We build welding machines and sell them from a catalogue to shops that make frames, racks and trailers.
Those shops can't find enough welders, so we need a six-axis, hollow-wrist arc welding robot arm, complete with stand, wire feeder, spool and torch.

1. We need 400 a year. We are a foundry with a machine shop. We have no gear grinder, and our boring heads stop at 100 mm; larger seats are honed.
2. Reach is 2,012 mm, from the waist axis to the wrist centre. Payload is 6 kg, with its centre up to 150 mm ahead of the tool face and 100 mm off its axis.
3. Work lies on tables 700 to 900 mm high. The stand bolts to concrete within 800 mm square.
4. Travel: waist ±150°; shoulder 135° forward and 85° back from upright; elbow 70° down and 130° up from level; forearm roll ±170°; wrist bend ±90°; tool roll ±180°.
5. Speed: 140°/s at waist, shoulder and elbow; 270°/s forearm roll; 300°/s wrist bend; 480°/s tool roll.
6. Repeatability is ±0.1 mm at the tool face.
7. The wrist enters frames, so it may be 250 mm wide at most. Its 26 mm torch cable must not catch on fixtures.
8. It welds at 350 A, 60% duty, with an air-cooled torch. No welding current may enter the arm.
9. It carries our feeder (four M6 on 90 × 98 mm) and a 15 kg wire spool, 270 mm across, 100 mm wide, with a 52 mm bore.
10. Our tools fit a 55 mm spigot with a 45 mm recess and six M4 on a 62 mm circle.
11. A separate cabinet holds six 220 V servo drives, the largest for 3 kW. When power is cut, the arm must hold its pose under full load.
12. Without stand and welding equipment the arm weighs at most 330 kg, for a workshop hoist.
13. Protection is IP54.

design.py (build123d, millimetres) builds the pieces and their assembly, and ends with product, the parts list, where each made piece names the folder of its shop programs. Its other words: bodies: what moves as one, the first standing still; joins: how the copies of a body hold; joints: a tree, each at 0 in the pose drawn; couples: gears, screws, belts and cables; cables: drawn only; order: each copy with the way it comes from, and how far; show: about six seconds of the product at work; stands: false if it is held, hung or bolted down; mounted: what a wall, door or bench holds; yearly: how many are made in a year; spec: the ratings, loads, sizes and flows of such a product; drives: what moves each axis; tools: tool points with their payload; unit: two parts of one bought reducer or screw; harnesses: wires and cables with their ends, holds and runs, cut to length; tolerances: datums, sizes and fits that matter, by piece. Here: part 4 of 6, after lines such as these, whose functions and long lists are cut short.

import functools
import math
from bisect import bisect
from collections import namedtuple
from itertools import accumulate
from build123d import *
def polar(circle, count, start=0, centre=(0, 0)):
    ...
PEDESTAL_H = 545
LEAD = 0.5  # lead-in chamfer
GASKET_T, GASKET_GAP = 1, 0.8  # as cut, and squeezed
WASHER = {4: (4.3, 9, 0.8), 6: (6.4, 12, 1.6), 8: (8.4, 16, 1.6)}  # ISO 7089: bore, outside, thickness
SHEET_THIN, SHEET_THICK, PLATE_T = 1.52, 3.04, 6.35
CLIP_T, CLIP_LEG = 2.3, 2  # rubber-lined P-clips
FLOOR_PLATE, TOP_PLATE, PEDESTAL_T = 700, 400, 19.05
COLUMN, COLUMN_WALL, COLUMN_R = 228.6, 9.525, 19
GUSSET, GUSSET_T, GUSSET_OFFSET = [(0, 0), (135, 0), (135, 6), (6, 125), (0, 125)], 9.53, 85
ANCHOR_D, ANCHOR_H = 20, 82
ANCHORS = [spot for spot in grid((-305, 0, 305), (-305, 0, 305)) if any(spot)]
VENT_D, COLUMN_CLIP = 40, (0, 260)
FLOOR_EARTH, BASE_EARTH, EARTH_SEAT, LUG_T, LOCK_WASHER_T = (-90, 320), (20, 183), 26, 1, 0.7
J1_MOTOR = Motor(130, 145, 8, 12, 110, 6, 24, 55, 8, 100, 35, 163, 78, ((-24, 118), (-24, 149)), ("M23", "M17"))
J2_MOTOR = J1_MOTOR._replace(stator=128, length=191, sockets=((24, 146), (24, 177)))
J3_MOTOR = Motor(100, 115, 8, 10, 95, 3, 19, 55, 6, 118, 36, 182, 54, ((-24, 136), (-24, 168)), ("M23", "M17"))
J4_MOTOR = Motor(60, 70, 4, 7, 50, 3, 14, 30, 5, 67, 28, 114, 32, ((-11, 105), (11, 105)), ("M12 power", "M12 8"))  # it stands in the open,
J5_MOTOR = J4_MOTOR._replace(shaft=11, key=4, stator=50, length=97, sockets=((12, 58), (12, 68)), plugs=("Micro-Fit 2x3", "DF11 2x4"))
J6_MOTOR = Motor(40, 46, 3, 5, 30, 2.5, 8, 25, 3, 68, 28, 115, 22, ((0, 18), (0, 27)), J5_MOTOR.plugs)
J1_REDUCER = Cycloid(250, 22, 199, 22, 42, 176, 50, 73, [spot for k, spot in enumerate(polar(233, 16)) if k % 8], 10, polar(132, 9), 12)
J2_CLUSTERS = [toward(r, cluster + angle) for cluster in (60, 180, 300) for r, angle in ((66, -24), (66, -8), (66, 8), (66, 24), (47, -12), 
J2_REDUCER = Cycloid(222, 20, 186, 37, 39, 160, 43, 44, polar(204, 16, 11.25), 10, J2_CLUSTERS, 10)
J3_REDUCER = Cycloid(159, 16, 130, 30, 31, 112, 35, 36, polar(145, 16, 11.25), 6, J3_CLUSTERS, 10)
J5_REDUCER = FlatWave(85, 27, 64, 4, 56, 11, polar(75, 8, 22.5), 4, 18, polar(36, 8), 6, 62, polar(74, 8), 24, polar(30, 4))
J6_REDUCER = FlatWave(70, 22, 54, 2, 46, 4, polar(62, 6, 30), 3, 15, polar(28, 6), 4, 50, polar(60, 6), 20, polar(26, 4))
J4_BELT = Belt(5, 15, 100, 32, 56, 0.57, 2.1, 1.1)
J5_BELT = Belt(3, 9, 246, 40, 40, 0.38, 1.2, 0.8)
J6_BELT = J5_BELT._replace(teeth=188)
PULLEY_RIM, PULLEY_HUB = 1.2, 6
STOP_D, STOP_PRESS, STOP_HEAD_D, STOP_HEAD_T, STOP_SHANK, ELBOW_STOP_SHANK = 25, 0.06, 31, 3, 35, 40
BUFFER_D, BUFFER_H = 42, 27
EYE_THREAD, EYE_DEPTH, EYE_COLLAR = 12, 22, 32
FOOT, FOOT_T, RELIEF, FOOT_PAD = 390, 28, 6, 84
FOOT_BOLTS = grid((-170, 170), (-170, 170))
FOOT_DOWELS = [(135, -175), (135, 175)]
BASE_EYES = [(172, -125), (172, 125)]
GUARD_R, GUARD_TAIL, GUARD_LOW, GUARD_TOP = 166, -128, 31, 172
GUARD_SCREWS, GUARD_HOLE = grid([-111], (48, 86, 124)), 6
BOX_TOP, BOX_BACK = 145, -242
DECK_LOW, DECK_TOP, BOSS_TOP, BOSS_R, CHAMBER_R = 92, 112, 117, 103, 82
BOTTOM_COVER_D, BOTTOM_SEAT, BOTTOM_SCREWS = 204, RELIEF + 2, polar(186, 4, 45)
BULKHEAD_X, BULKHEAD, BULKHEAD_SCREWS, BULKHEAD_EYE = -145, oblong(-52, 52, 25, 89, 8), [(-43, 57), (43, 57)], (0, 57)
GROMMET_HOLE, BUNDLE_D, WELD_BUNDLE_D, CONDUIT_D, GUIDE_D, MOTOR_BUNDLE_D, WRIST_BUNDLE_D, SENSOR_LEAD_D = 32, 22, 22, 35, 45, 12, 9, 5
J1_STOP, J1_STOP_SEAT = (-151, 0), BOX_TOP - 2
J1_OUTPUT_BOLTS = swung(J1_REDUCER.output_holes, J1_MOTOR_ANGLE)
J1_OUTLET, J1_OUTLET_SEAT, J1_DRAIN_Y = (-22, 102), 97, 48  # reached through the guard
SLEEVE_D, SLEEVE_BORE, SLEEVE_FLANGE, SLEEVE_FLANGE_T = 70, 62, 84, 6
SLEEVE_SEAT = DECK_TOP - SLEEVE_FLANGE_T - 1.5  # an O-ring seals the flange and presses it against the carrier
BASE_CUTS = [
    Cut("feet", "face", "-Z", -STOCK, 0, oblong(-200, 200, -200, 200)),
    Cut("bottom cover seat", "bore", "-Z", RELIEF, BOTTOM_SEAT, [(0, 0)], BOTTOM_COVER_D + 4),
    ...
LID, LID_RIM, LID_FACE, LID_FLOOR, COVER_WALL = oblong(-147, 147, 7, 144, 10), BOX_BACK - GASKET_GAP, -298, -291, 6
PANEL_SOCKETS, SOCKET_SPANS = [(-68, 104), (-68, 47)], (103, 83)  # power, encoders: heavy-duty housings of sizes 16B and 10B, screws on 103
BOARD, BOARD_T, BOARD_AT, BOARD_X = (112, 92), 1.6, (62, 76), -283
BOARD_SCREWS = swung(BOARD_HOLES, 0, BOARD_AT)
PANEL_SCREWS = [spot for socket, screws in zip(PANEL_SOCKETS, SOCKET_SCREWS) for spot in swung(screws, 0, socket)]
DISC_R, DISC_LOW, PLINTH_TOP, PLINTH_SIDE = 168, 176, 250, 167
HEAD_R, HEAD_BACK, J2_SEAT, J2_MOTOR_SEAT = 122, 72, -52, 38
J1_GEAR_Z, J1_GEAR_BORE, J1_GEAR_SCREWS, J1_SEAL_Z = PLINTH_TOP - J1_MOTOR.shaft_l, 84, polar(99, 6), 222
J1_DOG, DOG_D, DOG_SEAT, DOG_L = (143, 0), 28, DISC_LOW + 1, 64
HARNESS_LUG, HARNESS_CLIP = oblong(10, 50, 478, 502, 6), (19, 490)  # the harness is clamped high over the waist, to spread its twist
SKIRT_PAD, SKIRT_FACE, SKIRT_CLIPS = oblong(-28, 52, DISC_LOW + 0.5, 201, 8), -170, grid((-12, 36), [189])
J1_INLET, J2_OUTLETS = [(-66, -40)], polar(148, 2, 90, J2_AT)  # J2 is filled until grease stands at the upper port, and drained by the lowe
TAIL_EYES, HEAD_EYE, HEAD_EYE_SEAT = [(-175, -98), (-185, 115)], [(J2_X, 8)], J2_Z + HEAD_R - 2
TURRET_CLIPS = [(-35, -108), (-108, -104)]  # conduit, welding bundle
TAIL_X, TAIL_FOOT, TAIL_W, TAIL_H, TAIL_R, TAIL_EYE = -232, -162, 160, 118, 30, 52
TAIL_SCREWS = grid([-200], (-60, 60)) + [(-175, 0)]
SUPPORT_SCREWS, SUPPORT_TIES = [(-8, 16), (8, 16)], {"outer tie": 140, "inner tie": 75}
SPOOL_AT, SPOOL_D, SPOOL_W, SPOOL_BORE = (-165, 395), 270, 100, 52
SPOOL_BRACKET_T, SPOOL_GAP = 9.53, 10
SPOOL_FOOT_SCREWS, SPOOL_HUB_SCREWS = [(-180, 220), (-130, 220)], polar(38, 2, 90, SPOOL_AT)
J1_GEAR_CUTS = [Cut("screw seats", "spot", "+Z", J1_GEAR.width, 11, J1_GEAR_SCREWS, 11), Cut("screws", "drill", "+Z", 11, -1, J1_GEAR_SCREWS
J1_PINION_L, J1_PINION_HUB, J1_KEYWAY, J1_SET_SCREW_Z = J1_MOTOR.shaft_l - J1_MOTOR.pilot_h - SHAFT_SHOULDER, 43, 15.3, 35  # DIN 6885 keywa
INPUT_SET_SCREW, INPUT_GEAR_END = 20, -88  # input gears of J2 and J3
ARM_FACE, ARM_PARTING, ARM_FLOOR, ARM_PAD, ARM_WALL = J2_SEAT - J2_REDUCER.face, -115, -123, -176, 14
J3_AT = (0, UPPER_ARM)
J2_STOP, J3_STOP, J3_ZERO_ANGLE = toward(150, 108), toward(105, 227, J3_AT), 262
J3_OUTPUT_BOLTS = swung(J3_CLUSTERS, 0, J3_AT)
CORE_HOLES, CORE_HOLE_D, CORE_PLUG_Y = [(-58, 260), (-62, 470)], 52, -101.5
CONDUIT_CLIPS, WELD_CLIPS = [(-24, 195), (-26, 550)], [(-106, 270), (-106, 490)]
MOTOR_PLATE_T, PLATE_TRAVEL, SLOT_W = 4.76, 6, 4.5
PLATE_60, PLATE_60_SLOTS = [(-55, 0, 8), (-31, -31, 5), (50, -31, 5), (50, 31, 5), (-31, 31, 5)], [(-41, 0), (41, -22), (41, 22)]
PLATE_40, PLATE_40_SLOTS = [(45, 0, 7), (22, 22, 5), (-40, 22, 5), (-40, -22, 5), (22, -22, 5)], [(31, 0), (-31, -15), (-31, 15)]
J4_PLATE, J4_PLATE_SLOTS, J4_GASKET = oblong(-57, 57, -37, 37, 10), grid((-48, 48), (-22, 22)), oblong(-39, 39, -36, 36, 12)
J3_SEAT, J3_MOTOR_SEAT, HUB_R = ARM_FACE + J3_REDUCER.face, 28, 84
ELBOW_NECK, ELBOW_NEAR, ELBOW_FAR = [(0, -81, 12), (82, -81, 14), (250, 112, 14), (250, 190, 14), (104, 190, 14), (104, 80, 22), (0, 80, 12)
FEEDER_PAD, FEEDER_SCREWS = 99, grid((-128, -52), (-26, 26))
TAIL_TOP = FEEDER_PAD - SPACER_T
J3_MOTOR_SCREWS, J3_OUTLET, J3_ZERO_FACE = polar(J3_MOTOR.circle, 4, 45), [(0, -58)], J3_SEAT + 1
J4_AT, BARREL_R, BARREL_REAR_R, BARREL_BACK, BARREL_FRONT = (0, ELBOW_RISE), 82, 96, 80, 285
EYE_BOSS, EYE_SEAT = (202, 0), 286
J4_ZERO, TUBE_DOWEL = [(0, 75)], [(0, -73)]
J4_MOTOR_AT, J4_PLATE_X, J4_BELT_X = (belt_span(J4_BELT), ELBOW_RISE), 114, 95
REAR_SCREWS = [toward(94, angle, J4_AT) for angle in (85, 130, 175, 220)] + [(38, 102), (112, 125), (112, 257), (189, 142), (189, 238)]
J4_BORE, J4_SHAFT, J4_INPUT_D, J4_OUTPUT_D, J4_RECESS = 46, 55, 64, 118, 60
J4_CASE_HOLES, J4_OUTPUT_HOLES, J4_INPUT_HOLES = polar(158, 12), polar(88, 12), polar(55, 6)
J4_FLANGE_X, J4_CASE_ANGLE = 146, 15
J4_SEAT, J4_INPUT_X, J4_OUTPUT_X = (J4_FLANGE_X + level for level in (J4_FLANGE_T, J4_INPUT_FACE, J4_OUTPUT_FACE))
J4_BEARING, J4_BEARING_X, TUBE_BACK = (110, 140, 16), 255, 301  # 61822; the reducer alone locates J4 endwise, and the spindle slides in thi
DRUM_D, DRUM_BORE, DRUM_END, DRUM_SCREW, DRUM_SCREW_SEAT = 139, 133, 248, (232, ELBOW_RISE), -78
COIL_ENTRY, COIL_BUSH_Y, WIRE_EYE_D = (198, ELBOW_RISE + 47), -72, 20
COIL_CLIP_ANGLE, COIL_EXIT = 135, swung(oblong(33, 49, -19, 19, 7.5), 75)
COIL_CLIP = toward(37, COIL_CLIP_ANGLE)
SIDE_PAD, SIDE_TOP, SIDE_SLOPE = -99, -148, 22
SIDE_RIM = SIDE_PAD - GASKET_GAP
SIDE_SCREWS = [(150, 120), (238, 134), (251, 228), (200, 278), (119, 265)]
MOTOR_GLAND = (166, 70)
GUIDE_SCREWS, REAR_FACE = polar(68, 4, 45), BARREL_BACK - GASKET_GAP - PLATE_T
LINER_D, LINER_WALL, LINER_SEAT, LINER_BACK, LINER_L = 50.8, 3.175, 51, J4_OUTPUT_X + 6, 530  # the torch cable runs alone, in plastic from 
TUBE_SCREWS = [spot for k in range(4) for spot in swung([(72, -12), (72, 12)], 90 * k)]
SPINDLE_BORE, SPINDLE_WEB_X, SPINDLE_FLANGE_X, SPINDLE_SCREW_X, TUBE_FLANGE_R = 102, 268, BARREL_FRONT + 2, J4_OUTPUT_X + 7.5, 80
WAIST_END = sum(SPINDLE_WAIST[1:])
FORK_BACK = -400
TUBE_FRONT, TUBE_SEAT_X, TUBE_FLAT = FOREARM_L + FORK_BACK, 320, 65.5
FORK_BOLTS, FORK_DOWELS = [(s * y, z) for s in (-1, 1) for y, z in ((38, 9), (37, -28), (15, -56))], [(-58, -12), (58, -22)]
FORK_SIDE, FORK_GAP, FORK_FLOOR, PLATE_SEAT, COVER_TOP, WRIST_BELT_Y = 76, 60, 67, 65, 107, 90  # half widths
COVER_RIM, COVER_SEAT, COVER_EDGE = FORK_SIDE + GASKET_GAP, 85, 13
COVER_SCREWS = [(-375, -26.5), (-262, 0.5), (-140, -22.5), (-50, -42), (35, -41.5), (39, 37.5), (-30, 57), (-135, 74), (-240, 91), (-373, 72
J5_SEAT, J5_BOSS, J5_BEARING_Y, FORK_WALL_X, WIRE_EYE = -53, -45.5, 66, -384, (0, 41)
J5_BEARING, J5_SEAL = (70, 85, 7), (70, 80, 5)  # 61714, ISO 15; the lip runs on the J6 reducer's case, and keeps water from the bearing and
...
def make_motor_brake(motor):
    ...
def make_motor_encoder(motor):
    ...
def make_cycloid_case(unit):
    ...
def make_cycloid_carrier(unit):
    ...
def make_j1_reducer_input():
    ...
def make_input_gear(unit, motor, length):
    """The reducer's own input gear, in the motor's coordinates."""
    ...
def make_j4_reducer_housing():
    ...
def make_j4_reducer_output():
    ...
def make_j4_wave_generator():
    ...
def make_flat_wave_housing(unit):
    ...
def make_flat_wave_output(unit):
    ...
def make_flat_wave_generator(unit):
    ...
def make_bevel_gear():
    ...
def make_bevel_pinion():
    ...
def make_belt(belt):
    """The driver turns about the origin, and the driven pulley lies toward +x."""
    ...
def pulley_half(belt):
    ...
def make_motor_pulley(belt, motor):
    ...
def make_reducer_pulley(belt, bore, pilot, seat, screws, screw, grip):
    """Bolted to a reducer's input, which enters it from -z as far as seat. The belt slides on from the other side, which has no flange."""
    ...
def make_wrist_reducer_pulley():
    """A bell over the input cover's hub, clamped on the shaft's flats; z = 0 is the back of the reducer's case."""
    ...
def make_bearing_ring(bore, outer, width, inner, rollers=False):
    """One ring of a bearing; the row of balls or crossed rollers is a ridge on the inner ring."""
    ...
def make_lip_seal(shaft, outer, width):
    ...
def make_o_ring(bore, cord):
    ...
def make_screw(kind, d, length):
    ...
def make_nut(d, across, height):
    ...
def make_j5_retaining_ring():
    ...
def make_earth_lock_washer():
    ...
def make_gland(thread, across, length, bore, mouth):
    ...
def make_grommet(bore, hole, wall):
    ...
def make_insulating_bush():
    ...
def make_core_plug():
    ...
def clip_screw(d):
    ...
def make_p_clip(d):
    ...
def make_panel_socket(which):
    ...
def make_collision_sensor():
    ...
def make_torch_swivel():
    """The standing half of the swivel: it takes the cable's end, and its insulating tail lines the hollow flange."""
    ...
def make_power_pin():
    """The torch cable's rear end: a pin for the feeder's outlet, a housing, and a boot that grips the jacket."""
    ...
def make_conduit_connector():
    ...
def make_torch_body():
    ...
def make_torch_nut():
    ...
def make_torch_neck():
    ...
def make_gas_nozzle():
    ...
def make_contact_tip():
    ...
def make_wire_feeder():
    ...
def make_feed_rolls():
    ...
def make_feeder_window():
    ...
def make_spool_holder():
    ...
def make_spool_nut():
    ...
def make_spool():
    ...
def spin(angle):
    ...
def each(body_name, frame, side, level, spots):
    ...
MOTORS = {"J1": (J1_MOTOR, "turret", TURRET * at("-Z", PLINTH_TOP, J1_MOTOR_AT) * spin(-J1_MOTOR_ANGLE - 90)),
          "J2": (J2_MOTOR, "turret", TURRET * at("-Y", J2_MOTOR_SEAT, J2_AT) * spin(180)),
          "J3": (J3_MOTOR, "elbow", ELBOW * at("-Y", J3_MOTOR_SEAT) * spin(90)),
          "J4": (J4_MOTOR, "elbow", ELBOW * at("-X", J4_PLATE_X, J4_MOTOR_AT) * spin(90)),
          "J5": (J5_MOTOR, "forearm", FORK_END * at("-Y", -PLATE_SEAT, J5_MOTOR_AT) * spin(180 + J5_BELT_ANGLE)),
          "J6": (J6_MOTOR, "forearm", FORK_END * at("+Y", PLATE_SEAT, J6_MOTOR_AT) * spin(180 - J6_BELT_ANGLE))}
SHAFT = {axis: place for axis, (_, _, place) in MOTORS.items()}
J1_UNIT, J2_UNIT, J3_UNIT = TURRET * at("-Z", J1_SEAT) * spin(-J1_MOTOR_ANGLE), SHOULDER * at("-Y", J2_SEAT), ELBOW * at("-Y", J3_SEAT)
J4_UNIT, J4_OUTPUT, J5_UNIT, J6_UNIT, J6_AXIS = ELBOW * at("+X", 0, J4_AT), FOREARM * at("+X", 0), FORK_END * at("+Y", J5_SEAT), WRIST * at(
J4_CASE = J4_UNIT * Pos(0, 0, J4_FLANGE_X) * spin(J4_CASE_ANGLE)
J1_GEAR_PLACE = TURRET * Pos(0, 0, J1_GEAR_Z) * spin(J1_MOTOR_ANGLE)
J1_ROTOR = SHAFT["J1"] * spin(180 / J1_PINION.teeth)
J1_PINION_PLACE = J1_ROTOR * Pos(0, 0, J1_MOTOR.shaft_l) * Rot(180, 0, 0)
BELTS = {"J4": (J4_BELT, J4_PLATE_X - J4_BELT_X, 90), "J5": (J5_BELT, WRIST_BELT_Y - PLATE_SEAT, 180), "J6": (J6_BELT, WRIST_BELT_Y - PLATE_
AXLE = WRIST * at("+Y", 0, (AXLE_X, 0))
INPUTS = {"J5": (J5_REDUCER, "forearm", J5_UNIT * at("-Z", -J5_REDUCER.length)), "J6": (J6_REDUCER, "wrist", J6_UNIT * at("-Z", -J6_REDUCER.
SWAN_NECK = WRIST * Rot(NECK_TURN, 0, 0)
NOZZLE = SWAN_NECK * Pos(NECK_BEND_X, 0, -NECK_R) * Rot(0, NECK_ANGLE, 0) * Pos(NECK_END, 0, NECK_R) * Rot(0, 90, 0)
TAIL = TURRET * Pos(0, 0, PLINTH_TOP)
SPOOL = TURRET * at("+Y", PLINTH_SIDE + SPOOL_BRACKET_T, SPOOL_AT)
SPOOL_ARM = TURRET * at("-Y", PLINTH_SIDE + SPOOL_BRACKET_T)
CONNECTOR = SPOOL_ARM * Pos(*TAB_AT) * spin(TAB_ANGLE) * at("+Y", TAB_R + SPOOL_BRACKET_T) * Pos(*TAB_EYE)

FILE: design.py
CLIPS = {"turret harness": (BUNDLE_D, "turret", TURRET * at("-Y", 0, HARNESS_CLIP) * spin(180)),
         "turret conduit": (CONDUIT_D, "turret", TURRET * at("+Z", PLINTH_TOP, TURRET_CLIPS[0])),
         "low conduit": (CONDUIT_D, "upper arm", SHOULDER * at("-Y", ARM_PAD, CONDUIT_CLIPS[0]) * spin(180)),
         "high conduit": (GUIDE_D, "upper arm", SHOULDER * at("-Y", ARM_PAD, CONDUIT_CLIPS[1]) * spin(180)),
         "spindle clip": (WRIST_BUNDLE_D, "forearm", FOREARM * at("-X", WAIST_END, COIL_CLIP) * spin(-COIL_CLIP_ANGLE)),
         "column weld": (WELD_BUNDLE_D, "base", Pos(0, 0, PEDESTAL_T) * at("-X", -COLUMN / 2, COLUMN_CLIP) * spin(-90)),
         "turret weld": (WELD_BUNDLE_D, "turret", TURRET * at("+Z", PLINTH_TOP, TURRET_CLIPS[1]) * spin(35)),
         **{f"{end} skirt weld": (WELD_BUNDLE_D, "turret", TURRET * at("-Y", SKIRT_FACE, spot) * spin(90)) for end, spot in zip(("rear", "front"), SKIRT_CLIPS)},
         "low weld": (WELD_BUNDLE_D, "upper arm", SHOULDER * at("-Y", ARM_PAD, WELD_CLIPS[0])),
         "high weld": (WELD_BUNDLE_D, "upper arm", SHOULDER * at("-Y", ARM_PAD, WELD_CLIPS[1])),
         "feeder weld": (WELD_BUNDLE_D, "elbow", ELBOW * at("-Y", SHELF_Y[0], SHELF_CLIP) * spin(180))}
EARTH_POINTS = {"pedestal": FLOOR * at("+Z", PEDESTAL_T, FLOOR_EARTH), "base": BASE * at("+Z", EARTH_SEAT, BASE_EARTH)}
PLATE_SCREWS = {axis: [(MOTORS[axis][1], SHAFT[axis] * spin(heading) * Pos(*slot, MOTOR_PLATE_T)) for slot in slots]
                for (axis, (_, _, heading)), slots in zip(BELTS.items(), (J4_PLATE_SLOTS, PLATE_60_SLOTS, PLATE_40_SLOTS))}
STOPS = each("base", BASE, "+Z", J1_STOP_SEAT, [J1_STOP]) + each("upper arm", SHOULDER, "+Y", ARM_FACE + 2, [J2_STOP, J3_STOP])

PLACES = {
    "Floor plate": [("base", FLOOR)],
    "Pedestal column": [("base", Pos(0, 0, PEDESTAL_T))],
    "Gusset": [("base", spin(90 * k) * at("-Y", y + GUSSET_T / 2, (COLUMN / 2, PEDESTAL_T))) for k in range(4) for y in (-GUSSET_OFFSET, GUSSET_OFFSET)],
    "Top plate": [("base", Pos(0, 0, PEDESTAL_H - PEDESTAL_T))],
    "Anchor stud": each("base", FLOOR, "+Z", ANCHOR_H, ANCHORS),
    "Anchor washer": each("base", FLOOR, "+Z", PEDESTAL_T, ANCHORS),
    "Anchor nut": each("base", FLOOR, "+Z", PEDESTAL_T + 3, ANCHORS),
    "Foot dowel": each("base", BASE, "+Z", -12, FOOT_DOWELS),
    "Base": [("base", BASE)],
    "Earth lock washer": [("base", place * Pos(0, 0, LUG_T)) for place in EARTH_POINTS.values()],
    "Base guard": [("base", BASE)],
    "Blind grommet": [("base", BASE * at("+Y", GUARD_R, J1_OUTLET))],
    "Bottom cover": [("base", BASE * at("-Z", BOTTOM_SEAT))],
    "Bulkhead": [("base", BASE * at("+X", BULKHEAD_X - GASKET_GAP - SHEET_THICK))],
    "Bulkhead gasket": [("base", BASE * at("+X", BULKHEAD_X - GASKET_T))],
    "Grommet": [("base", BASE * at("-X", BULKHEAD_X - GASKET_GAP, BULKHEAD_EYE))],
    "Tail grommet": [("turret", TURRET * at("+X", TAIL_X, (0, PLINTH_TOP + TAIL_EYE)))],
    "Connector lid": [("base", BASE)],
    "Lid gasket": [("base", BASE * at("+X", BOX_BACK - GASKET_T))],
    "Power socket": [("base", BASE * at("-X", LID_FACE, PANEL_SOCKETS[0]))],
    "Encoder socket": [("base", BASE * at("-X", LID_FACE, PANEL_SOCKETS[1]))],
    "Battery board": [("base", BASE * at("+X", BOARD_X, BOARD_AT))],
    "J1 cable sleeve": [("base", BASE * Pos(0, 0, DECK_TOP - SLEEVE_FLANGE_T))],
    "J1 sleeve O-ring": [("base", BASE * Pos(0, 0, SLEEVE_SEAT + 0.75))],
    "J1 reducer carrier": [("base", J1_UNIT)],
    "J1 reducer case": [("turret", J1_UNIT)],
    "J1 reducer input": [("J1 centre gear", J1_UNIT)],
    "J1 case O-ring": [("turret", J1_UNIT * Pos(0, 0, -6.5))],
    "J1 centre gear": [("J1 centre gear", J1_GEAR_PLACE)],
    "J1 pinion": [("J1 rotor", J1_PINION_PLACE)],
    "J1 sleeve seal": [("turret", TURRET * at("-Z", J1_SEAL_Z + 10))],
    "Turret": [("turret", TURRET)],
    "Motor O-ring": [("turret", SHAFT[axis] * Pos(0, 0, -0.75)) for axis in ("J1", "J2")],
    "Stop pin": STOPS[:2],
    "J1 stop dog": each("turret", TURRET, "-Z", DOG_SEAT, [J1_DOG]),
    "Elbow stop pin": STOPS[2:],
    "Stop buffer": STOPS,
    "J2 reducer case": [("turret", J2_UNIT)],
    "J2 reducer carrier": [("upper arm", J2_UNIT)],
    "J2 input gear": [("J2 rotor", SHAFT["J2"])],
    "J2 case O-ring": [("turret", J2_UNIT * Pos(0, 0, -6.5))],
    "Upper arm": [("upper arm", SHOULDER)],
    "Core plug": each("upper arm", SHOULDER, "+Y", CORE_PLUG_Y, CORE_HOLES),
    "J3 reducer carrier": [("upper arm", SHOULDER * at("-Y", J3_SEAT, J3_AT))],
    "J3 reducer case": [("elbow", J3_UNIT)],
    "J3 input gear": [("J3 rotor", SHAFT["J3"])],
    "J3 case O-ring": [("elbow", J3_UNIT * Pos(0, 0, -6.5))],
    "J3 motor O-ring": [("elbow", SHAFT["J3"] * Pos(0, 0, -0.75))],
    "Elbow housing": [("elbow", ELBOW)],
    "Elbow side cover": [("elbow", ELBOW)],
    "Side cover gasket": [("elbow", ELBOW * at("-Y", SIDE_PAD))],
    "Conduit fitting": [("elbow", ELBOW * at("conduit", -1))],
    "Cable gland": each("elbow", ELBOW, "+Y", ELBOW_FAR - 2, [MOTOR_GLAND]),
    "Sensor cable gland": [("elbow", ELBOW * at("gland", -1))],
    "Elbow rear plate": [("elbow", ELBOW * at("+X", REAR_FACE))],
    "Rear plate gasket": [("elbow", ELBOW * at("+X", BARREL_BACK - GASKET_T))],
    "J4 guide tube": [("elbow", J4_UNIT * Pos(0, 0, REAR_FACE - 6))],
    "J4 reducer housing": [("elbow", J4_CASE)],
    "J4 reducer output": [("forearm", J4_OUTPUT * Pos(0, 0, J4_FLANGE_X))],
    "J4 wave generator": [("J4 input", J4_UNIT * Pos(0, 0, J4_FLANGE_X))],
    "J4 reducer pulley": [("J4 input", ELBOW * at("-X", J4_BELT_X, J4_AT))],
    "J4 bearing outer ring": [("elbow", J4_UNIT * Pos(0, 0, J4_BEARING_X))],
    "J4 bearing inner ring": [("forearm", J4_UNIT * Pos(0, 0, J4_BEARING_X))],
    "J4 seal": [("elbow", ELBOW * at("-X", BARREL_FRONT - 1, J4_AT))],
    "J4 spindle": [("forearm", J4_OUTPUT)],
    "J4 cable drum": [("elbow", J4_UNIT)],
    "Forearm liner": [("forearm", J4_OUTPUT * Pos(0, 0, LINER_BACK))],
    "Fork bush": [("forearm", FORK_END * at("+X", FORK_BUSH_SEAT))],
    "Forearm tube": [("forearm", FOREARM)],
    "Tube dowel": each("forearm", FOREARM, "+X", TUBE_BACK - 8, TUBE_DOWEL),
    "Washer M6": each("forearm", FOREARM, "+X", TUBE_SEAT_X, TUBE_SCREWS),
    "Washer M8": each("forearm", FORK_END, "+X", FORK_WALL_X, FORK_BOLTS),
    "Fork dowel": each("forearm", FOREARM, "+X", TUBE_FRONT - 8, FORK_DOWELS),
    "Wrist fork": [("forearm", FORK_END)],
    "Wire bush": [("forearm", FORK_END * at("+X", FORK_BACK + 1, WIRE_EYE)), ("elbow", ELBOW * at("+Y", COIL_BUSH_Y, COIL_ENTRY))],
    "J5 belt cover": [("forearm", FORK_END)],
    "J6 belt cover": [("forearm", FORK_END)],
    "Belt cover gasket": [("forearm", FORK_END * at("-Y", y)) for y in (-FORK_SIDE, FORK_SIDE + GASKET_T)],
    "J4 motor plate": [("elbow", SHAFT["J4"] * spin(BELTS["J4"][2]))],
    "J4 motor gasket": [("elbow", ELBOW * at("-X", J4_PLATE_X + GASKET_GAP, J4_MOTOR_AT))],
    "Motor plate 60": [("forearm", SHAFT["J5"] * spin(BELTS["J5"][2]))],
    "Motor plate 40": [("forearm", SHAFT["J6"] * spin(BELTS["J6"][2]))],
    "J5 reducer housing": [("forearm", J5_UNIT)],
    "J5 reducer output": [("wrist", WRIST * at("+Y", J5_SEAT))],
    "J5 wave generator": [("J5 input", J5_UNIT)],
    **{f"{axis} input cover": [(link, place)] for axis, (_, link, place) in INPUTS.items()},
    **{f"{axis} input shaft": [(f"{axis} input", place)] for axis, (_, _, place) in INPUTS.items()},
    "Input bearing outer ring": [(link, place * Pos(0, 0, z)) for _, link, place in INPUTS.values() for z in INPUT_BEARINGS],
    "Input bearing inner ring": [(f"{axis} input", place * Pos(0, 0, z)) for axis, (_, _, place) in INPUTS.items() for z in INPUT_BEARINGS],
    "Wrist reducer pulley": [(f"{axis} input", place) for axis, (_, _, place) in INPUTS.items()],
    "Wide washer M4": [(f"{axis} input", place * Pos(0, 0, PULLEY_SEAT + PULLEY_WEB)) for axis, (_, _, place) in INPUTS.items()],
    "J5 bearing outer ring": [("forearm", FORK_END * at("+Y", J5_BEARING_Y))],
    "J5 bearing inner ring": [("wrist", FORK_END * at("+Y", J5_BEARING_Y))],
    "J5 seal": [("forearm", FORK_END * at("-Y", J5_BEARING_Y - LEAD))],
    "J5 retaining ring": [("forearm", FORK_END * at("+Y", J5_RING_Y))],
    "J5 output dowel": each("wrist", WRIST, "+Y", J5_OUTPUT_FACE - 10, J5_OUTPUT_DOWEL),
    "Wrist frame": [("wrist", WRIST)],

    "Wrist gear cover": [("wrist", WRIST * at("+Y", GEARBOX_FACE))],
    "Gear cover dowel": each("wrist", WRIST, "+Y", GEARBOX_FACE - 6, GEAR_COVER_DOWELS),
    "Sealing cap": [("wrist", WRIST * at("+Y", CHEEK_GAP[1]))],
    "J6 reducer housing": [("wrist", J6_UNIT)],
    "J6 reducer output": [("J6 drive gear", J6_UNIT)],
    "J6 wave generator": [("J6 input", J6_UNIT)],
    "J6 drive gear": [("J6 drive gear", WRIST * at("+Y", SPUR_Y))],
    "Pinion axle": [("wrist", AXLE)],
    "Thrust washer": [("wrist", AXLE * Pos(0, 0, y)) for y in (GEARBOX_FLOOR, GEARBOX_FACE - 1)],
    "Needle bearing": [("J6 pinion", AXLE * Pos(0, 0, y)) for y in (33.2, 42.4)],
    "J6 pinion": [("J6 pinion", AXLE * Pos(0, 0, BEVEL_BACK + J6_PINION.width - J6_PINION_L))],
    "Bevel pinion": [("J6 pinion", AXLE * spin(180 / BEVEL_PINION.teeth))],
    "Bevel gear": [("flange", J6_AXIS * Pos(0, 0, AXLE_X))],
    "Bevel shim": [("flange", J6_AXIS * Pos(0, 0, J6_BEARING_X - BEVEL_SHIM))],
    "J6 guide bush": [("wrist", J6_AXIS)],
    "Torch swivel": [("wrist", J6_AXIS)],
    "J6 O-ring": [("wrist", J6_AXIS * Pos(0, 0, BUSH_GROOVE[1] + BUSH_GROOVE[2] / 2))],
    "J6 bearing outer ring": [("wrist", J6_AXIS * Pos(0, 0, J6_BEARING_X))],
    "J6 bearing inner ring": [("flange", J6_AXIS * Pos(0, 0, J6_BEARING_X))],
    "J6 bearing cap": [("wrist", J6_AXIS)],
    "J6 cap O-ring": [("wrist", J6_AXIS * Pos(0, 0, (CAP_SEAL_X + RING_FRONT + CAP_GAP) / 2))],
    "J6 seal": [("wrist", WRIST * at("-X", CAP_FRONT))],
    **{name: [("flange", J6_AXIS)] for name in ("Tool flange", "Torch adapter", "Collision sensor", "Torch body", "Torch nut")},
    "Tool dowel": each("flange", WRIST, "+X", FLANGE_FACE - 6, TOOL_DOWEL),
    "Sensor dowel": each("flange", WRIST, "+X", ADAPTER_FRONT - 6, SENSOR_DOWEL),
    "Washer M4": each("flange", WRIST, "+X", ADAPTER_SEAT, TOOL_SCREWS),
    "Thread insert": each("flange", WRIST, "+X", ADAPTER_FRONT - 0.2, SENSOR_SCREWS),
    "Torch neck": [("flange", SWAN_NECK)],
    "Gas nozzle": [("flange", NOZZLE)],
    "Contact tip": [("flange", NOZZLE)],
    **{name: [("elbow", ELBOW)] for name in ("Feeder bracket", "Wire feeder", "Feeder window", "Feed rolls", "Power pin")},
    "Feeder spacer": [("elbow", ELBOW * Pos(0, 0, TAIL_TOP))],
    "Feeder insulator": [("elbow", ELBOW * Pos(0, 0, FEEDER_Z - INSULATOR_T))],
    "Insulating bush": each("elbow", ELBOW, "-Z", FEEDER_PAD, FEEDER_FEET),
    "Wide washer M6": each("elbow", ELBOW, "-Z", FEEDER_PAD - FEEDER_BUSH_T, FEEDER_FEET),
    "Turret cable bracket": [("turret", TAIL)],
    "Cable support arm": [("turret", TAIL)],
    "Spool bracket": [("turret", SPOOL_ARM)],
    "Conduit connector": [("turret", CONNECTOR)],
    "Connector nut": [("turret", CONNECTOR * at("-Z", -SPOOL_BRACKET_T))],
    "Spool holder": [("turret", SPOOL)],
    "Spool": [("turret", SPOOL * Pos(0, 0, SPOOL_GAP))],
    "Wire coil": [("turret", SPOOL * Pos(0, 0, SPOOL_GAP))],
    "Spool nut": [("turret", SPOOL * Pos(0, 0, SPOOL_GAP + SPOOL_W))],
    "Clip nut": [("elbow", CLIPS["feeder weld"][2] * Pos(0, 0, -SHEET_THICK - 5.2))] + each("turret", TAIL, "+X", TAIL_X + SHEET_THICK, SUPPORT_SCREWS),
    **{f"{axis} motor {part}": [(link, place)] for axis, (_, link, place) in MOTORS.items() for part in ("stator", "brake", "encoder")},
    **{f"{axis} motor rotor": [(f"{axis} rotor", J1_ROTOR if axis == "J1" else place)] for axis, place in SHAFT.items()},
    **{f"{axis} motor pulley": [(f"{axis} rotor", SHAFT[axis] * Pos(0, 0, height))] for axis, (_, height, _) in BELTS.items()},
    **{f"{axis} belt": [(MOTORS[axis][1], SHAFT[axis] * Pos(0, 0, height) * spin(heading))] for axis, (_, height, heading) in BELTS.items()}}

SCREW_SETS = {  # kind, thread, length, and where the heads bear
    "foot": ("Cap screw", 16, 45, each("base", BASE, "+Z", FOOT_T - 2, FOOT_BOLTS)),
    "earth": ("Earth screw", 6, 12, [("base", place * Pos(0, 0, LUG_T + LOCK_WASHER_T)) for place in EARTH_POINTS.values()]),
    "guard": ("Button screw", 5, 10, [place for side, s in (("-Y", -1), ("+Y", 1)) for place in each("base", BASE, side, s * (GUARD_R + SHEET_THICK), GUARD_SCREWS)]),
    "bottom cover": ("Button screw", 5, 10, each("base", BASE, "-Z", BOTTOM_SEAT - SHEET_THIN, BOTTOM_SCREWS)),
    "bulkhead": ("Button screw", 5, 10, each("base", BASE, "-X", BULKHEAD_X - GASKET_GAP - SHEET_THICK, BULKHEAD_SCREWS)),
    "lid": ("Cap screw", 5, 60, each("base", BASE, "-X", LID_FACE + 5, LID_SCREWS)),
    "panel sockets": ("Cap screw", 4, 10, each("base", BASE, "-X", LID_FACE - 4, PANEL_SCREWS)),
    "board": ("Cap screw", 3, 8, each("base", BASE, "+X", BOARD_X + BOARD_T, BOARD_SCREWS)),
    "J1 carrier": ("Cap screw", 12, 35, each("base", BASE, "-Z", DECK_LOW, J1_OUTPUT_BOLTS)),
    "J1 case": ("Cap screw", 10, 40, each("turret", J1_UNIT, "+Z", J1_REDUCER.flange_t, J1_REDUCER.case_holes)),
    "J1 gear": ("Cap screw", 6, 20, each("J1 centre gear", J1_GEAR_PLACE, "+Z", J1_GEAR_CUTS[0].floor, J1_GEAR_SCREWS)),
    "J1 pinion": ("Set screw", 5, 6, each("J1 rotor", J1_PINION_PLACE, "+X", key_top(J1_MOTOR) + 6, [(0, J1_SET_SCREW_Z)])),
    "J2 case": ("Cap screw", 10, 35, each("turret", J2_UNIT, "+Z", J2_REDUCER.flange_t, J2_REDUCER.case_holes)),
    "J2 carrier": ("Cap screw", 10, 35, each("upper arm", SHOULDER, "-Y", ARM_FLOOR + 8, J2_CLUSTERS)),
    "J3 carrier": ("Cap screw", 10, 35, each("upper arm", SHOULDER, "-Y", ARM_FLOOR + 8, J3_OUTPUT_BOLTS)),
    "J3 case": ("Cap screw", 6, 30, each("elbow", J3_UNIT, "+Z", J3_REDUCER.flange_t, J3_REDUCER.case_holes)),
    **{f"{axis} input gear": ("Set screw", 5, 6, each(f"{axis} rotor", SHAFT[axis], "+X", key_top(MOTORS[axis][0]) + 6, [(0, INPUT_SET_SCREW)])) for axis in ("J2", "J3")},
    **{f"{axis} motor": ("Cap screw", motor.screw, {130: 25, 100: 25, 60: 12, 40: 10}[motor.square], each(link, place, "-Z", -motor.flange, polar(motor.circle, 4, 45))) for axis, (motor, link, place) in MOTORS.items()},
    **{f"{axis} plate": ("Cap screw", 4, 12, places) for axis, places in PLATE_SCREWS.items()},
    **{f"{axis} motor pulley": ("Set screw", 4, 6, each(f"{axis} rotor", SHAFT[axis], "+X", key_top(MOTORS[axis][0]) + 6, [(0, height - pulley_half(belt) - PULLEY_HUB / 2)])) for axis, (belt, height, _) in BELTS.items()},
    "base plug": ("Grease plug", 8, 8, each("base", BASE, "+Y", J1_OUTLET_SEAT, [J1_OUTLET])),
    "turret plugs": ("Grease plug", 8, 8, each("turret", TURRET, "+Z", PLINTH_TOP, J1_INLET) + each("turret", TURRET, "+Y", J2_MOTOR_SEAT, J2_OUTLETS)),
    "arm plugs": ("Grease plug", 8, 8, each("upper arm", SHOULDER, "-Y", ARM_FLOOR + 2, [(0, 0), J3_AT])),
    "elbow plug": ("Grease plug", 8, 8, each("elbow", ELBOW, "+Y", J3_MOTOR_SEAT, J3_OUTLET)),
    "wrist plugs": ("Grease plug", 8, 8, each("wrist", WRIST, "+Z", WRIST_PLUG_SEAT, [WRIST_PLUG]) + each("wrist", WRIST, "-Z", -WRIST_PLUG_SEAT, [WRIST_PLUG])),
    "lifting eye": ("Button screw", 8, 10, each("elbow", ELBOW, "+Z", EYE_SEAT, [EYE_BOSS])),
    "base eyes": ("Button screw", EYE_THREAD, 16, each("base", BASE, "+Z", FOOT_T - 2, BASE_EYES)),
    "turret eyes": ("Button screw", EYE_THREAD, 16, each("turret", TURRET, "+Z", PLINTH_TOP, TAIL_EYES) + each("turret", TURRET, "+Z", HEAD_EYE_SEAT, HEAD_EYE)),
    "drum": ("Button screw", 5, 10, each("elbow", ELBOW, "-Y", DRUM_SCREW_SEAT, [DRUM_SCREW])),
    "J4 case": ("Cap screw", 6, 25, each("elbow", J4_CASE, "-Z", 0, J4_CASE_HOLES)),
    "J4 pulley": ("Cap screw", 4, 12, each("J4 input", J4_UNIT, "-Z", J4_INPUT_X - 8, J4_INPUT_HOLES)),
    "J4 spindle": ("Cap screw", 6, 16, each("forearm", FOREARM, "+X", SPINDLE_SCREW_X, J4_OUTPUT_HOLES)),
    "rear plate": ("Cap screw", 4, 16, each("elbow", ELBOW, "-X", REAR_FACE, REAR_SCREWS)),
    "guide tube": ("Cap screw", 4, 12, each("elbow", J4_UNIT, "-Z", REAR_FACE - 6, GUIDE_SCREWS)),
    "side cover": ("Cap screw", 4, 16, each("elbow", ELBOW, "-Y", SIDE_RIM - 8, SIDE_SCREWS)),
    "tube": ("Cap screw", 6, 30, each("forearm", FOREARM, "+X", TUBE_SEAT_X + WASHER[6][2], TUBE_SCREWS)),
    "fork": ("Cap screw", 8, 35, each("forearm", FORK_END, "+X", FORK_WALL_X + WASHER[8][2], FORK_BOLTS)),
    "belt covers": ("Cap screw", 4, 16, each("forearm", FORK_END, "-Y", -COVER_SEAT, COVER_SCREWS) + each("forearm", FORK_END, "+Y", COVER_SEAT, COVER_SCREWS)),
    "J5 case": ("Cap screw", 4, 25, each("forearm", J5_UNIT, "-Z", -J5_REDUCER.grip, J5_REDUCER.case_holes)),
    "J5 output": ("Cap screw", 6, 16, each("wrist", WRIST, "+Y", J5_SCREW_SEAT, J5_OUTPUT_SCREWS)),
    "J6 case": ("Cap screw", 3, 20, each("wrist", J6_UNIT, "-Z", -J6_REDUCER.grip, J6_REDUCER.case_holes)),
    **{f"{axis} input shaft": ("Countersunk screw", 3, 8, each(f"{axis} input", place, "+Z", CAM_FLANGE - 0.04, unit.cam_holes)) for axis, (unit, _, place) in INPUTS.items()},
    **{f"{axis} input cover": ("Countersunk screw", 3, 8, each(link, place, "+Z", INPUT_COVER_T - 0.04, unit.cover_holes)) for axis, (unit, link, place) in INPUTS.items()},
    **{f"{axis} pulley": ("Button screw", 4, 10, each(f"{axis} input", place, "+Z", PULLEY_SEAT + PULLEY_WEB + END_WASHER[2], [(0, 0)])) for axis, (_, _, place) in INPUTS.items()},
    "axle": ("Set screw", 3, AXLE_SCREW_L, each("wrist", WRIST, "-Z", AXLE_THROW - AXLE_END_D / 2 - AXLE_SCREW_L, [(AXLE_X, GEARBOX_FACE + GEAR_COVER_T / 2)])),
    "J6 drive gear": ("Cap screw", 4, 12, each("J6 drive gear", WRIST, "-Y", SPUR_Y + J6_GEAR_CUTS[0].floor, J6_REDUCER.output_holes)),
    "gear cover": ("Countersunk screw", 3, 12, each("wrist", WRIST, "+Y", J6_SEAT - 0.04, GEAR_COVER_SCREWS)),
    "bevel gear": ("Cap screw", 3, 16, each("flange", WRIST, "-X", AXLE_X + BEVEL_WEB, BEVEL_SCREWS)),
    "bearing cap": ("Cap screw", 4, 16, each("wrist", WRIST, "+X", CAP_FRONT, CAP_SCREWS)),
    "adapter": ("Coated screw", 4, 16, each("flange", WRIST, "+X", ADAPTER_SEAT + WASHER[4][2], TOOL_SCREWS)),
    "sensor": ("Cap screw", 4, 50, each("flange", WRIST, "+X", SENSOR_SEAT, SENSOR_SCREWS)),
    "feeder bracket": ("Cap screw", 8, 35, each("elbow", ELBOW, "+Z", FEEDER_PAD + SHEET_THICK, FEEDER_SCREWS)),
    "feeder": ("Coated screw", 6, 30, each("elbow", ELBOW, "-Z", FEEDER_PAD - FEEDER_BUSH_T - WIDE_WASHER[2], FEEDER_FEET)),
    "feeder outlet": ("Cap screw", 6, 12, each("elbow", ELBOW, "-Y", -24, [OUTLET_SCREW])),
    "power pin": ("Cap screw", 6, 20, each("elbow", ELBOW, "-Y", 0.02 - PIN_D / 2 - 20, [PIN_SCREW])),
    "feeder window": ("Cap screw", 4, 50, each("elbow", ELBOW, "-Y", -32, [WINDOW_SCREW])),
    "cable bracket": ("Cap screw", 6, 12, each("turret", TURRET, "+Z", PLINTH_TOP + SHEET_THICK, TAIL_SCREWS)),
    "support arm": ("Cap screw", 6, 16, each("turret", TAIL, "-X", TAIL_X - SHEET_THICK, SUPPORT_SCREWS)),
    "spool bracket": ("Cap screw", 10, 25, each("turret", TURRET, "+Y", PLINTH_SIDE + SPOOL_BRACKET_T, SPOOL_FOOT_SCREWS)),
    "spool holder": ("Cap screw", 8, 25, each("turret", TURRET, "-Y", PLINTH_SIDE, SPOOL_HUB_SCREWS)),
    **{clip: ("Cap screw", clip_screw(d), 12, [(link, place * Pos(0, 0, CLIP_LEG))]) for clip, (d, link, place) in CLIPS.items()}}


def screw_name(kind, d, length):
    """Small short screws stretch too little to stay tight, and plastics settle under theirs: both are bought pre-coated."""
    return f"{kind} M{d}x{length}" + " with thread lock" * (kind == "Coated screw" or d <= (8 if kind in ("Cap screw", "Set screw") else 4) and length <= 3 * d)


def enter(piece, places):
    """Adds copies of a piece, and gives their names."""
    listed = PLACES.setdefault(piece, [])
    listed += places
    return [f"{piece}-{k + 1}" for k in range(len(listed) - len(places), len(listed))]


SCREW_NAMES = {key: enter(screw_name(kind, d, length), places) for key, (kind, d, length, places) in SCREW_SETS.items()}
CLIP_NAMES = {clip: enter(f"P-clip {d}", [(link, place)])[0] for clip, (d, link, place) in CLIPS.items()}


def copies(piece, shape):
    return [place * shape for _, place in PLACES[piece]]


if __name__ == "__main__":
    assembly = Compound(children=[
        *copies("Floor plate", make_floor_plate()),  # Floor plate
        *copies("Pedestal column", make_pedestal_column()),  # Pedestal column
        *copies("Gusset", make_gusset()),  # Gusset
        *copies("Top plate", make_top_plate()),  # Top plate
        *copies("Anchor stud", ring(0, ANCHOR_D, -ANCHOR_H, 0, 1.5)),  # Anchor stud
        *copies("Anchor washer", ring(21, 37, 0, 3)),  # Anchor washer
        *copies("Anchor nut", make_nut(ANCHOR_D, 30, 18)),  # Anchor nut
        *copies("Foot dowel", ring(0, 12, 0, 30, 1)),  # Foot dowel
        *copies("Base", make_base()),  # Base
        *copies("Earth lock washer", make_earth_lock_washer()),  # Earth lock washer
        *copies("Base guard", make_base_guard()),  # Base guard
        *copies("Blind grommet", make_grommet(0, GROMMET_HOLE, SHEET_THICK)),  # Blind grommet
        *copies("Bottom cover", make_bottom_cover()),  # Bottom cover
        *copies("Bulkhead", make_bulkhead()),  # Bulkhead
        *copies("Bulkhead gasket", make_bulkhead_gasket()),  # Bulkhead gasket
        *copies("Grommet", make_grommet(BUNDLE_D, GROMMET_HOLE, SHEET_THICK)),  # Grommet
        *copies("Tail grommet", make_grommet(WELD_BUNDLE_D, GROMMET_HOLE, SHEET_THICK)),  # Tail grommet
        *copies("Connector lid", make_connector_lid()),  # Connector lid
        *copies("Lid gasket", make_lid_gasket()),  # Lid gasket
        *copies("Power socket", make_panel_socket(0)),  # Power socket
        *copies("Encoder socket", make_panel_socket(1)),  # Encoder socket
        *copies("Battery board", make_battery_board()),  # Battery board
        *copies("J1 cable sleeve", make_j1_cable_sleeve()),  # J1 cable sleeve
        *copies("J1 sleeve O-ring", make_o_ring(79, 2)),  # J1 sleeve O-ring
        *copies("J1 reducer carrier", make_cycloid_carrier(J1_REDUCER)),  # J1 reducer carrier
        *copies("J1 reducer case", make_cycloid_case(J1_REDUCER)),  # J1 reducer case
        *copies("J1 reducer input", make_j1_reducer_input()),  # J1 reducer input
        *copies("J1 case O-ring", make_o_ring(J1_REDUCER.body - 3, 2)),  # J1 case O-ring
        *copies("J1 centre gear", make_j1_centre_gear()),  # J1 centre gear
        *copies("J1 pinion", make_j1_pinion()),  # J1 pinion
        *copies("J1 sleeve seal", make_lip_seal(SLEEVE_D, 90, 10)),  # J1 sleeve seal
        *copies("Turret", make_turret()),  # Turret
        *copies("Motor O-ring", make_o_ring(112, 2)),  # Motor O-ring
        *copies("Stop pin", make_stop_pin()),  # Stop pin
        *copies("J1 stop dog", make_j1_stop_dog()),  # J1 stop dog
        *copies("Elbow stop pin", make_elbow_stop_pin()),  # Elbow stop pin
        *copies("Stop buffer", ring(STOP_D, BUFFER_D, 0, BUFFER_H, 1)),  # Stop buffer
        *copies("J2 reducer case", make_cycloid_case(J2_REDUCER)),  # J2 reducer case
        *copies("J2 reducer carrier", make_cycloid_carrier(J2_REDUCER)),  # J2 reducer carrier
        *copies("J2 input gear", make_input_gear(J2_REDUCER, J2_MOTOR, J2_MOTOR_SEAT - INPUT_GEAR_END)),  # J2 input gear
        *copies("J2 case O-ring", make_o_ring(J2_REDUCER.body - 3, 2)),  # J2 case O-ring
        *copies("Upper arm", make_upper_arm()),  # Upper arm
        *copies("Core plug", make_core_plug()),  # Core plug
        *copies("J3 reducer carrier", make_cycloid_carrier(J3_REDUCER)),  # J3 reducer carrier
        *copies("J3 reducer case", make_cycloid_case(J3_REDUCER)),  # J3 reducer case
        *copies("J3 input gear", make_input_gear(J3_REDUCER, J3_MOTOR, J3_MOTOR_SEAT - INPUT_GEAR_END)),  # J3 input gear
        *copies("J3 case O-ring", make_o_ring(J3_REDUCER.body - 3, 2)),  # J3 case O-ring
        *copies("J3 motor O-ring", make_o_ring(95, 2)),  # J3 motor O-ring
        *copies("Elbow housing", make_elbow_housing()),  # Elbow housing
        *copies("Elbow side cover", make_elbow_side_cover()),  # Elbow side cover
        *copies("Side cover gasket", make_side_cover_gasket()),  # Side cover gasket
        *copies("Conduit fitting", make_gland(32, 38, 26, 25, CONDUIT_D)),  # Conduit fitting
        *copies("Cable gland", make_gland(20, 24, 22, 15, MOTOR_BUNDLE_D)),  # Cable gland
        *copies("Sensor cable gland", make_gland(20, 24, 22, 15, SENSOR_LEAD_D)),  # Sensor cable gland
        *copies("Elbow rear plate", make_elbow_rear_plate()),  # Elbow rear plate
        *copies("Rear plate gasket", make_rear_plate_gasket()),  # Rear plate gasket
        *copies("J4 guide tube", make_j4_guide_tube()),  # J4 guide tube
        *copies("J4 reducer housing", make_j4_reducer_housing()),  # J4 reducer housing
        *copies("J4 reducer output", make_j4_reducer_output()),  # J4 reducer output
        *copies("J4 wave generator", make_j4_wave_generator()),  # J4 wave generator
        *copies("J4 reducer pulley", make_reducer_pulley(J4_BELT, J4_BORE, J4_INPUT_D, J4_BELT_X - J4_INPUT_X, J4_INPUT_HOLES, 4, 8)),  # J4 reducer pulley
        *copies("J4 bearing outer ring", make_bearing_ring(*J4_BEARING, inner=False)),  # J4 bearing outer ring
        *copies("J4 bearing inner ring", make_bearing_ring(*J4_BEARING, inner=True)),  # J4 bearing inner ring
        *copies("J4 seal", make_lip_seal(J4_BEARING[0], J4_BEARING[1] + 0.3, 12)),  # J4 seal
        *copies("J4 spindle", make_j4_spindle()),  # J4 spindle
        *copies("J4 cable drum", make_j4_cable_drum()),  # J4 cable drum
        *copies("Forearm liner", make_forearm_liner()),  # Forearm liner
        *copies("Fork bush", make_fork_bush()),  # Fork bush
        *copies("Forearm tube", make_forearm_tube()),  # Forearm tube
        *copies("Tube dowel", ring(0, 6, 0, 16, LEAD)),  # Tube dowel
        *copies("Washer M6", washer(*WASHER[6])),  # Washer M6
        *copies("Washer M8", washer(*WASHER[8])),  # Washer M8
        *copies("Fork dowel", ring(0, 6, 0, 16, LEAD)),  # Fork dowel
        *copies("Wrist fork", make_wrist_fork()),  # Wrist fork
        *copies("Wire bush", ring(WRIST_BUNDLE_D, WIRE_EYE_D + 1, 0, 12, 1)),  # Wire bush
        *copies("J5 belt cover", make_j5_belt_cover()),  # J5 belt cover
        *copies("J6 belt cover", make_j6_belt_cover()),  # J6 belt cover
        *copies("Belt cover gasket", make_belt_cover_gasket()),  # Belt cover gasket
        *copies("J4 motor plate", make_j4_motor_plate()),  # J4 motor plate
        *copies("J4 motor gasket", make_j4_motor_gasket()),  # J4 motor gasket
        *copies("Motor plate 60", make_motor_plate_60()),  # Motor plate 60
        *copies("Motor plate 40", make_motor_plate_40()),  # Motor plate 40
        *copies("J5 reducer housing", make_flat_wave_housing(J5_REDUCER)),  # J5 reducer housing
        *copies("J5 reducer output", make_flat_wave_output(J5_REDUCER)),  # J5 reducer output
        *copies("J5 wave generator", make_flat_wave_generator(J5_REDUCER)),  # J5 wave generator
        *copies("J5 input cover", make_j5_input_cover()),  # J5 input cover
        *copies("J6 input cover", make_j6_input_cover()),  # J6 input cover
        *copies("J5 input shaft", make_j5_input_shaft()),  # J5 input shaft
        *copies("J6 input shaft", make_j6_input_shaft()),  # J6 input shaft
        *copies("Input bearing outer ring", make_bearing_ring(*INPUT_BEARING, inner=False)),  # Input bearing outer ring
        *copies("Input bearing inner ring", make_bearing_ring(*INPUT_BEARING, inner=True)),  # Input bearing inner ring
        *copies("Wrist reducer pulley", make_wrist_reducer_pulley()),  # Wrist reducer pulley
        *copies("Wide washer M4", washer(*END_WASHER)),  # Wide washer M4
        *copies("J5 bearing outer ring", make_bearing_ring(*J5_BEARING, inner=False)),  # J5 bearing outer ring
        *copies("J5 bearing inner ring", make_bearing_ring(*J5_BEARING, inner=True)),  # J5 bearing inner ring
        *copies("J5 seal", make_lip_seal(*J5_SEAL)),  # J5 seal
        *copies("J5 retaining ring", make_j5_retaining_ring()),  # J5 retaining ring
        *copies("J5 output dowel", ring(0, 6, 0, 16, LEAD)),  # J5 output dowel
        *copies("Wrist frame", make_wrist_frame()),  # Wrist frame
        *copies("Wrist gear cover", make_wrist_gear_cover()),  # Wrist gear cover
        *copies("Gear cover dowel", ring(0, 4, 0, 10, 0.4)),  # Gear cover dowel
        *copies("Sealing cap", ring(0, 47.3, 0, 4, LEAD)),  # Sealing cap

        *copies("J6 reducer housing", make_flat_wave_housing(J6_REDUCER)),  # J6 reducer housing
        *copies("J6 reducer output", make_flat_wave_output(J6_REDUCER)),  # J6 reducer output
        *copies("J6 wave generator", make_flat_wave_generator(J6_REDUCER)),  # J6 wave generator
        *copies("J6 drive gear", make_j6_drive_gear()),  # J6 drive gear
        *copies("Pinion axle", make_pinion_axle()),  # Pinion axle
        *copies("Thrust washer", ring(8.1, 14, 0, 1)),  # Thrust washer
        *copies("Needle bearing", ring(8.04, NEEDLE_D, 0, 8, 0.3)),  # Needle bearing
        *copies("J6 pinion", make_j6_pinion()),  # J6 pinion
        *copies("Bevel pinion", make_bevel_pinion()),  # Bevel pinion
        *copies("Bevel gear", make_bevel_gear()),  # Bevel gear
        *copies("Bevel shim", washer(60, 75, BEVEL_SHIM)),  # Bevel shim
        *copies("J6 guide bush", make_j6_guide_bush()),  # J6 guide bush
        *copies("J6 O-ring", make_o_ring(55, 1.5)),  # J6 O-ring
        *copies("J6 bearing outer ring", make_bearing_ring(60, 90, 13, inner=False, rollers=True)),  # J6 bearing outer ring
        *copies("J6 bearing inner ring", make_bearing_ring(60, 90, 13, inner=True, rollers=True)),  # J6 bearing inner ring
        *copies("J6 bearing cap", make_j6_bearing_cap()),  # J6 bearing cap
        *copies("J6 cap O-ring", make_o_ring(90, 1.5)),  # J6 cap O-ring
        *copies("J6 seal", make_lip_seal(70, 85, 8)),  # J6 seal
        *copies("Tool flange", make_tool_flange()),  # Tool flange
        *copies("Torch adapter", make_torch_adapter()),  # Torch adapter
        *copies("Tool dowel", ring(0, 4, 0, 10, 0.4)),  # Tool dowel
        *copies("Sensor dowel", ring(0, 4, 0, 10, 0.4)),  # Sensor dowel
        *copies("Washer M4", washer(*WASHER[4])),  # Washer M4
        *copies("Thread insert", ring(4, 6, -INSERT_L, 0)),  # Thread insert
        *copies("Collision sensor", make_collision_sensor()),  # Collision sensor
        *copies("Torch swivel", make_torch_swivel()),  # Torch swivel
        *copies("Torch body", make_torch_body()),  # Torch body
        *copies("Torch nut", make_torch_nut()),  # Torch nut
        *copies("Torch neck", make_torch_neck()),  # Torch neck
        *copies("Gas nozzle", make_gas_nozzle()),  # Gas nozzle
        *copies("Contact tip", make_contact_tip()),  # Contact tip
        *copies("Feeder bracket", make_feeder_bracket()),  # Feeder bracket
        *copies("Wire feeder", make_wire_feeder()),  # Wire feeder
        *copies("Feeder window", make_feeder_window()),  # Feeder window
        *copies("Feed rolls", make_feed_rolls()),  # Feed rolls
        *copies("Power pin", make_power_pin()),  # Power pin
        *copies("Feeder spacer", make_feeder_spacer()),  # Feeder spacer
        *copies("Feeder insulator", make_feeder_insulator()),  # Feeder insulator
        *copies("Insulating bush", make_insulating_bush()),  # Insulating bush
        *copies("Wide washer M6", washer(*WIDE_WASHER)),  # Wide washer M6
        *copies("Turret cable bracket", make_turret_cable_bracket()),  # Turret cable bracket
        *copies("Cable support arm", make_cable_support_arm()),  # Cable support arm
        *copies("Spool bracket", make_spool_bracket()),  # Spool bracket
        *copies("Conduit connector", make_conduit_connector()),  # Conduit connector
        *copies("Connector nut", make_nut(20, 26, 6)),  # Connector nut
        *copies("Spool holder", make_spool_holder()),  # Spool holder
        *copies("Spool", make_spool()),  # Spool
        *copies("Wire coil", ring(140, SPOOL_D - 24, 4, SPOOL_W - 4)),  # Wire coil
        *copies("Spool nut", make_spool_nut()),  # Spool nut
        *copies("Clip nut", make_nut(6, 10, 5.2)),  # Clip nut
        *copies("J1 motor stator", make_motor_stator(J1_MOTOR)),  # J1 motor stator
        *copies("J1 motor brake", make_motor_brake(J1_MOTOR)),  # J1 motor brake
        *copies("J1 motor encoder", make_motor_encoder(J1_MOTOR)),  # J1 motor encoder
        *copies("J2 motor stator", make_motor_stator(J2_MOTOR)),  # J2 motor stator
        *copies("J2 motor brake", make_motor_brake(J2_MOTOR)),  # J2 motor brake
        *copies("J2 motor encoder", make_motor_encoder(J2_MOTOR)),  # J2 motor encoder
        *copies("J3 motor stator", make_motor_stator(J3_MOTOR)),  # J3 motor stator
        *copies("J3 motor brake", make_motor_brake(J3_MOTOR)),  # J3 motor brake
        *copies("J3 motor encoder", make_motor_encoder(J3_MOTOR)),  # J3 motor encoder
        *copies("J4 motor stator", make_motor_stator(J4_MOTOR)),  # J4 motor stator
        *copies("J4 motor brake", make_motor_brake(J4_MOTOR)),  # J4 motor brake
        *copies("J4 motor encoder", make_motor_encoder(J4_MOTOR)),  # J4 motor encoder
        *copies("J5 motor stator", make_motor_stator(J5_MOTOR)),  # J5 motor stator
        *copies("J5 motor brake", make_motor_brake(J5_MOTOR)),  # J5 motor brake
        *copies("J5 motor encoder", make_motor_encoder(J5_MOTOR)),  # J5 motor encoder
        *copies("J6 motor stator", make_motor_stator(J6_MOTOR)),  # J6 motor stator
        *copies("J6 motor brake", make_motor_brake(J6_MOTOR)),  # J6 motor brake
        *copies("J6 motor encoder", make_motor_encoder(J6_MOTOR)),  # J6 motor encoder
        *copies("J1 motor rotor", make_motor_rotor(J1_MOTOR)),  # J1 motor rotor
        *copies("J2 motor rotor", make_motor_rotor(J2_MOTOR)),  # J2 motor rotor
        *copies("J3 motor rotor", make_motor_rotor(J3_MOTOR)),  # J3 motor rotor
        *copies("J4 motor rotor", make_motor_rotor(J4_MOTOR)),  # J4 motor rotor
        *copies("J5 motor rotor", make_motor_rotor(J5_MOTOR)),  # J5 motor rotor
        *copies("J6 motor rotor", make_motor_rotor(J6_MOTOR)),  # J6 motor rotor
        *copies("J4 motor pulley", make_motor_pulley(J4_BELT, J4_MOTOR)),  # J4 motor pulley
        *copies("J5 motor pulley", make_motor_pulley(J5_BELT, J5_MOTOR)),  # J5 motor pulley
        *copies("J6 motor pulley", make_motor_pulley(J6_BELT, J6_MOTOR)),  # J6 motor pulley
        *copies("J4 belt", make_belt(J4_BELT)),  # J4 belt
        *copies("J5 belt", make_belt(J5_BELT)),  # J5 belt
        *copies("J6 belt", make_belt(J6_BELT)),  # J6 belt
        *copies("Cap screw M16x45", make_screw("Cap screw", 16, 45)),  # Cap screw M16x45
        *copies("Earth screw M6x12", make_screw("Earth screw", 6, 12)),  # Earth screw M6x12
        *copies("Button screw M5x10", make_screw("Button screw", 5, 10)),  # Button screw M5x10
        *copies("Cap screw M5x60", make_screw("Cap screw", 5, 60)),  # Cap screw M5x60
        *copies("Cap screw M4x10 with thread lock", make_screw("Cap screw", 4, 10)),  # Cap screw M4x10 with thread lock
        *copies("Cap screw M3x8 with thread lock", make_screw("Cap screw", 3, 8)),  # Cap screw M3x8 with thread lock
        *copies("Cap screw M12x35", make_screw("Cap screw", 12, 35)),  # Cap screw M12x35
        *copies("Cap screw M10x40", make_screw("Cap screw", 10, 40)),  # Cap screw M10x40
        *copies("Cap screw M6x20", make_screw("Cap screw", 6, 20)),  # Cap screw M6x20
        *copies("Set screw M5x6 with thread lock", make_screw("Set screw", 5, 6)),  # Set screw M5x6 with thread lock
        *copies("Cap screw M10x35", make_screw("Cap screw", 10, 35)),  # Cap screw M10x35
        *copies("Cap screw M6x30", make_screw("Cap screw", 6, 30)),  # Cap screw M6x30
        *copies("Cap screw M8x25", make_screw("Cap screw", 8, 25)),  # Cap screw M8x25
        *copies("Cap screw M4x12 with thread lock", make_screw("Cap screw", 4, 12)),  # Cap screw M4x12 with thread lock
        *copies("Cap screw M3x10", make_screw("Cap screw", 3, 10)),  # Cap screw M3x10
        *copies("Set screw M4x6 with thread lock", make_screw("Set screw", 4, 6)),  # Set screw M4x6 with thread lock
        *copies("Button screw M8x10", make_screw("Button screw", 8, 10)),  # Button screw M8x10
        *copies("Grease plug M8x8", make_screw("Grease plug", 8, 8)),  # Grease plug M8x8
        *copies("Cap screw M6x25", make_screw("Cap screw", 6, 25)),  # Cap screw M6x25
        *copies("Cap screw M4x16", make_screw("Cap screw", 4, 16)),  # Cap screw M4x16
        *copies("Button screw M12x16", make_screw("Button screw", 12, 16)),  # Button screw M12x16
        *copies("Cap screw M8x35", make_screw("Cap screw", 8, 35)),  # Cap screw M8x35
        *copies("Cap screw M6x16 with thread lock", make_screw("Cap screw", 6, 16)),  # Cap screw M6x16 with thread lock
        *copies("Cap screw M4x25", make_screw("Cap screw", 4, 25)),  # Cap screw M4x25
        *copies("Cap screw M3x20", make_screw("Cap screw", 3, 20)),  # Cap screw M3x20
        *copies("Countersunk screw M3x8 with thread lock", make_screw("Countersunk screw", 3, 8)),  # Countersunk screw M3x8 with thread lock
        *copies("Button screw M4x10 with thread lock", make_screw("Button screw", 4, 10)),  # Button screw M4x10 with thread lock
        *copies("Set screw M3x8 with thread lock", make_screw("Set screw", 3, 8)),  # Set screw M3x8 with thread lock
        *copies("Countersunk screw M3x12", make_screw("Countersunk screw", 3, 12)),  # Countersunk screw M3x12
        *copies("Cap screw M3x16", make_screw("Cap screw", 3, 16)),  # Cap screw M3x16
        *copies("Cap screw M4x50", make_screw("Cap screw", 4, 50)),  # Cap screw M4x50
        *copies("Coated screw M4x16 with thread lock", make_screw("Coated screw", 4, 16)),  # Coated screw M4x16 with thread lock
        *copies("Coated screw M6x30 with thread lock", make_screw("Coated screw", 6, 30)),  # Coated screw M6x30 with thread lock
        *copies("Cap screw M6x12 with thread lock", make_screw("Cap screw", 6, 12)),  # Cap screw M6x12 with thread lock
        *copies("Cap screw M10x25", make_screw("Cap screw", 10, 25)),  # Cap screw M10x25
        *copies("P-clip 35", make_p_clip(35)),  # P-clip 35
        *copies("P-clip 45", make_p_clip(45)),  # P-clip 45
        *copies("P-clip 22", make_p_clip(22)),  # P-clip 22
        *copies("P-clip 9", make_p_clip(9)),  # P-clip 9
    ])


# ======== Wiring
# The controller stands in a cabinet of its own, with the six servo drives, the brake outputs and the stop circuit, which cuts the drives and drops the brakes.
# Rails:  motor phases, 220 V three-phase from each drive: J1 9 A, J2 15 A, J3 7 A, J4 2.6 A, J5 1.5 A, J6 1.1 A   floor power cable, Power socket, robot harness
#         brakes, 24 V from each drive's brake output: J1 to J3 0.9 A, J4 to J6 0.35 A                             the same
#         encoders, 5 V 0.6 A and one RS-485 pair for each drive                                                   floor encoder cable, Encoder socket, Battery board, robot harness
#         encoder back-up, 3.6 V 0.2 mA from two lithium cells on the Battery board                                robot harness
#         protective earth, from the cabinet's earth bar to each motor, the base and the pedestal                  robot harness, earth leads
#         collision sensor, 24 V 20 mA from the stop circuit                                                       floor power cable, Power socket, robot harness, torch cable
#         welding current 350 A at 60%,  feeder motor 24 V 3.3 A, gas valve 24 V                                   welding bundle from the welding source, torch cable

def point(frame, *xyz):
    return [round(v, 3) for v in (frame * Pos(*xyz)).position]


def way(frame, *xyz):
    return [round(v, 6) for v in (frame * Pos(*xyz)).position - frame.position]


def led(frame, *spots):
    return [point(frame, *spot) for spot in spots]
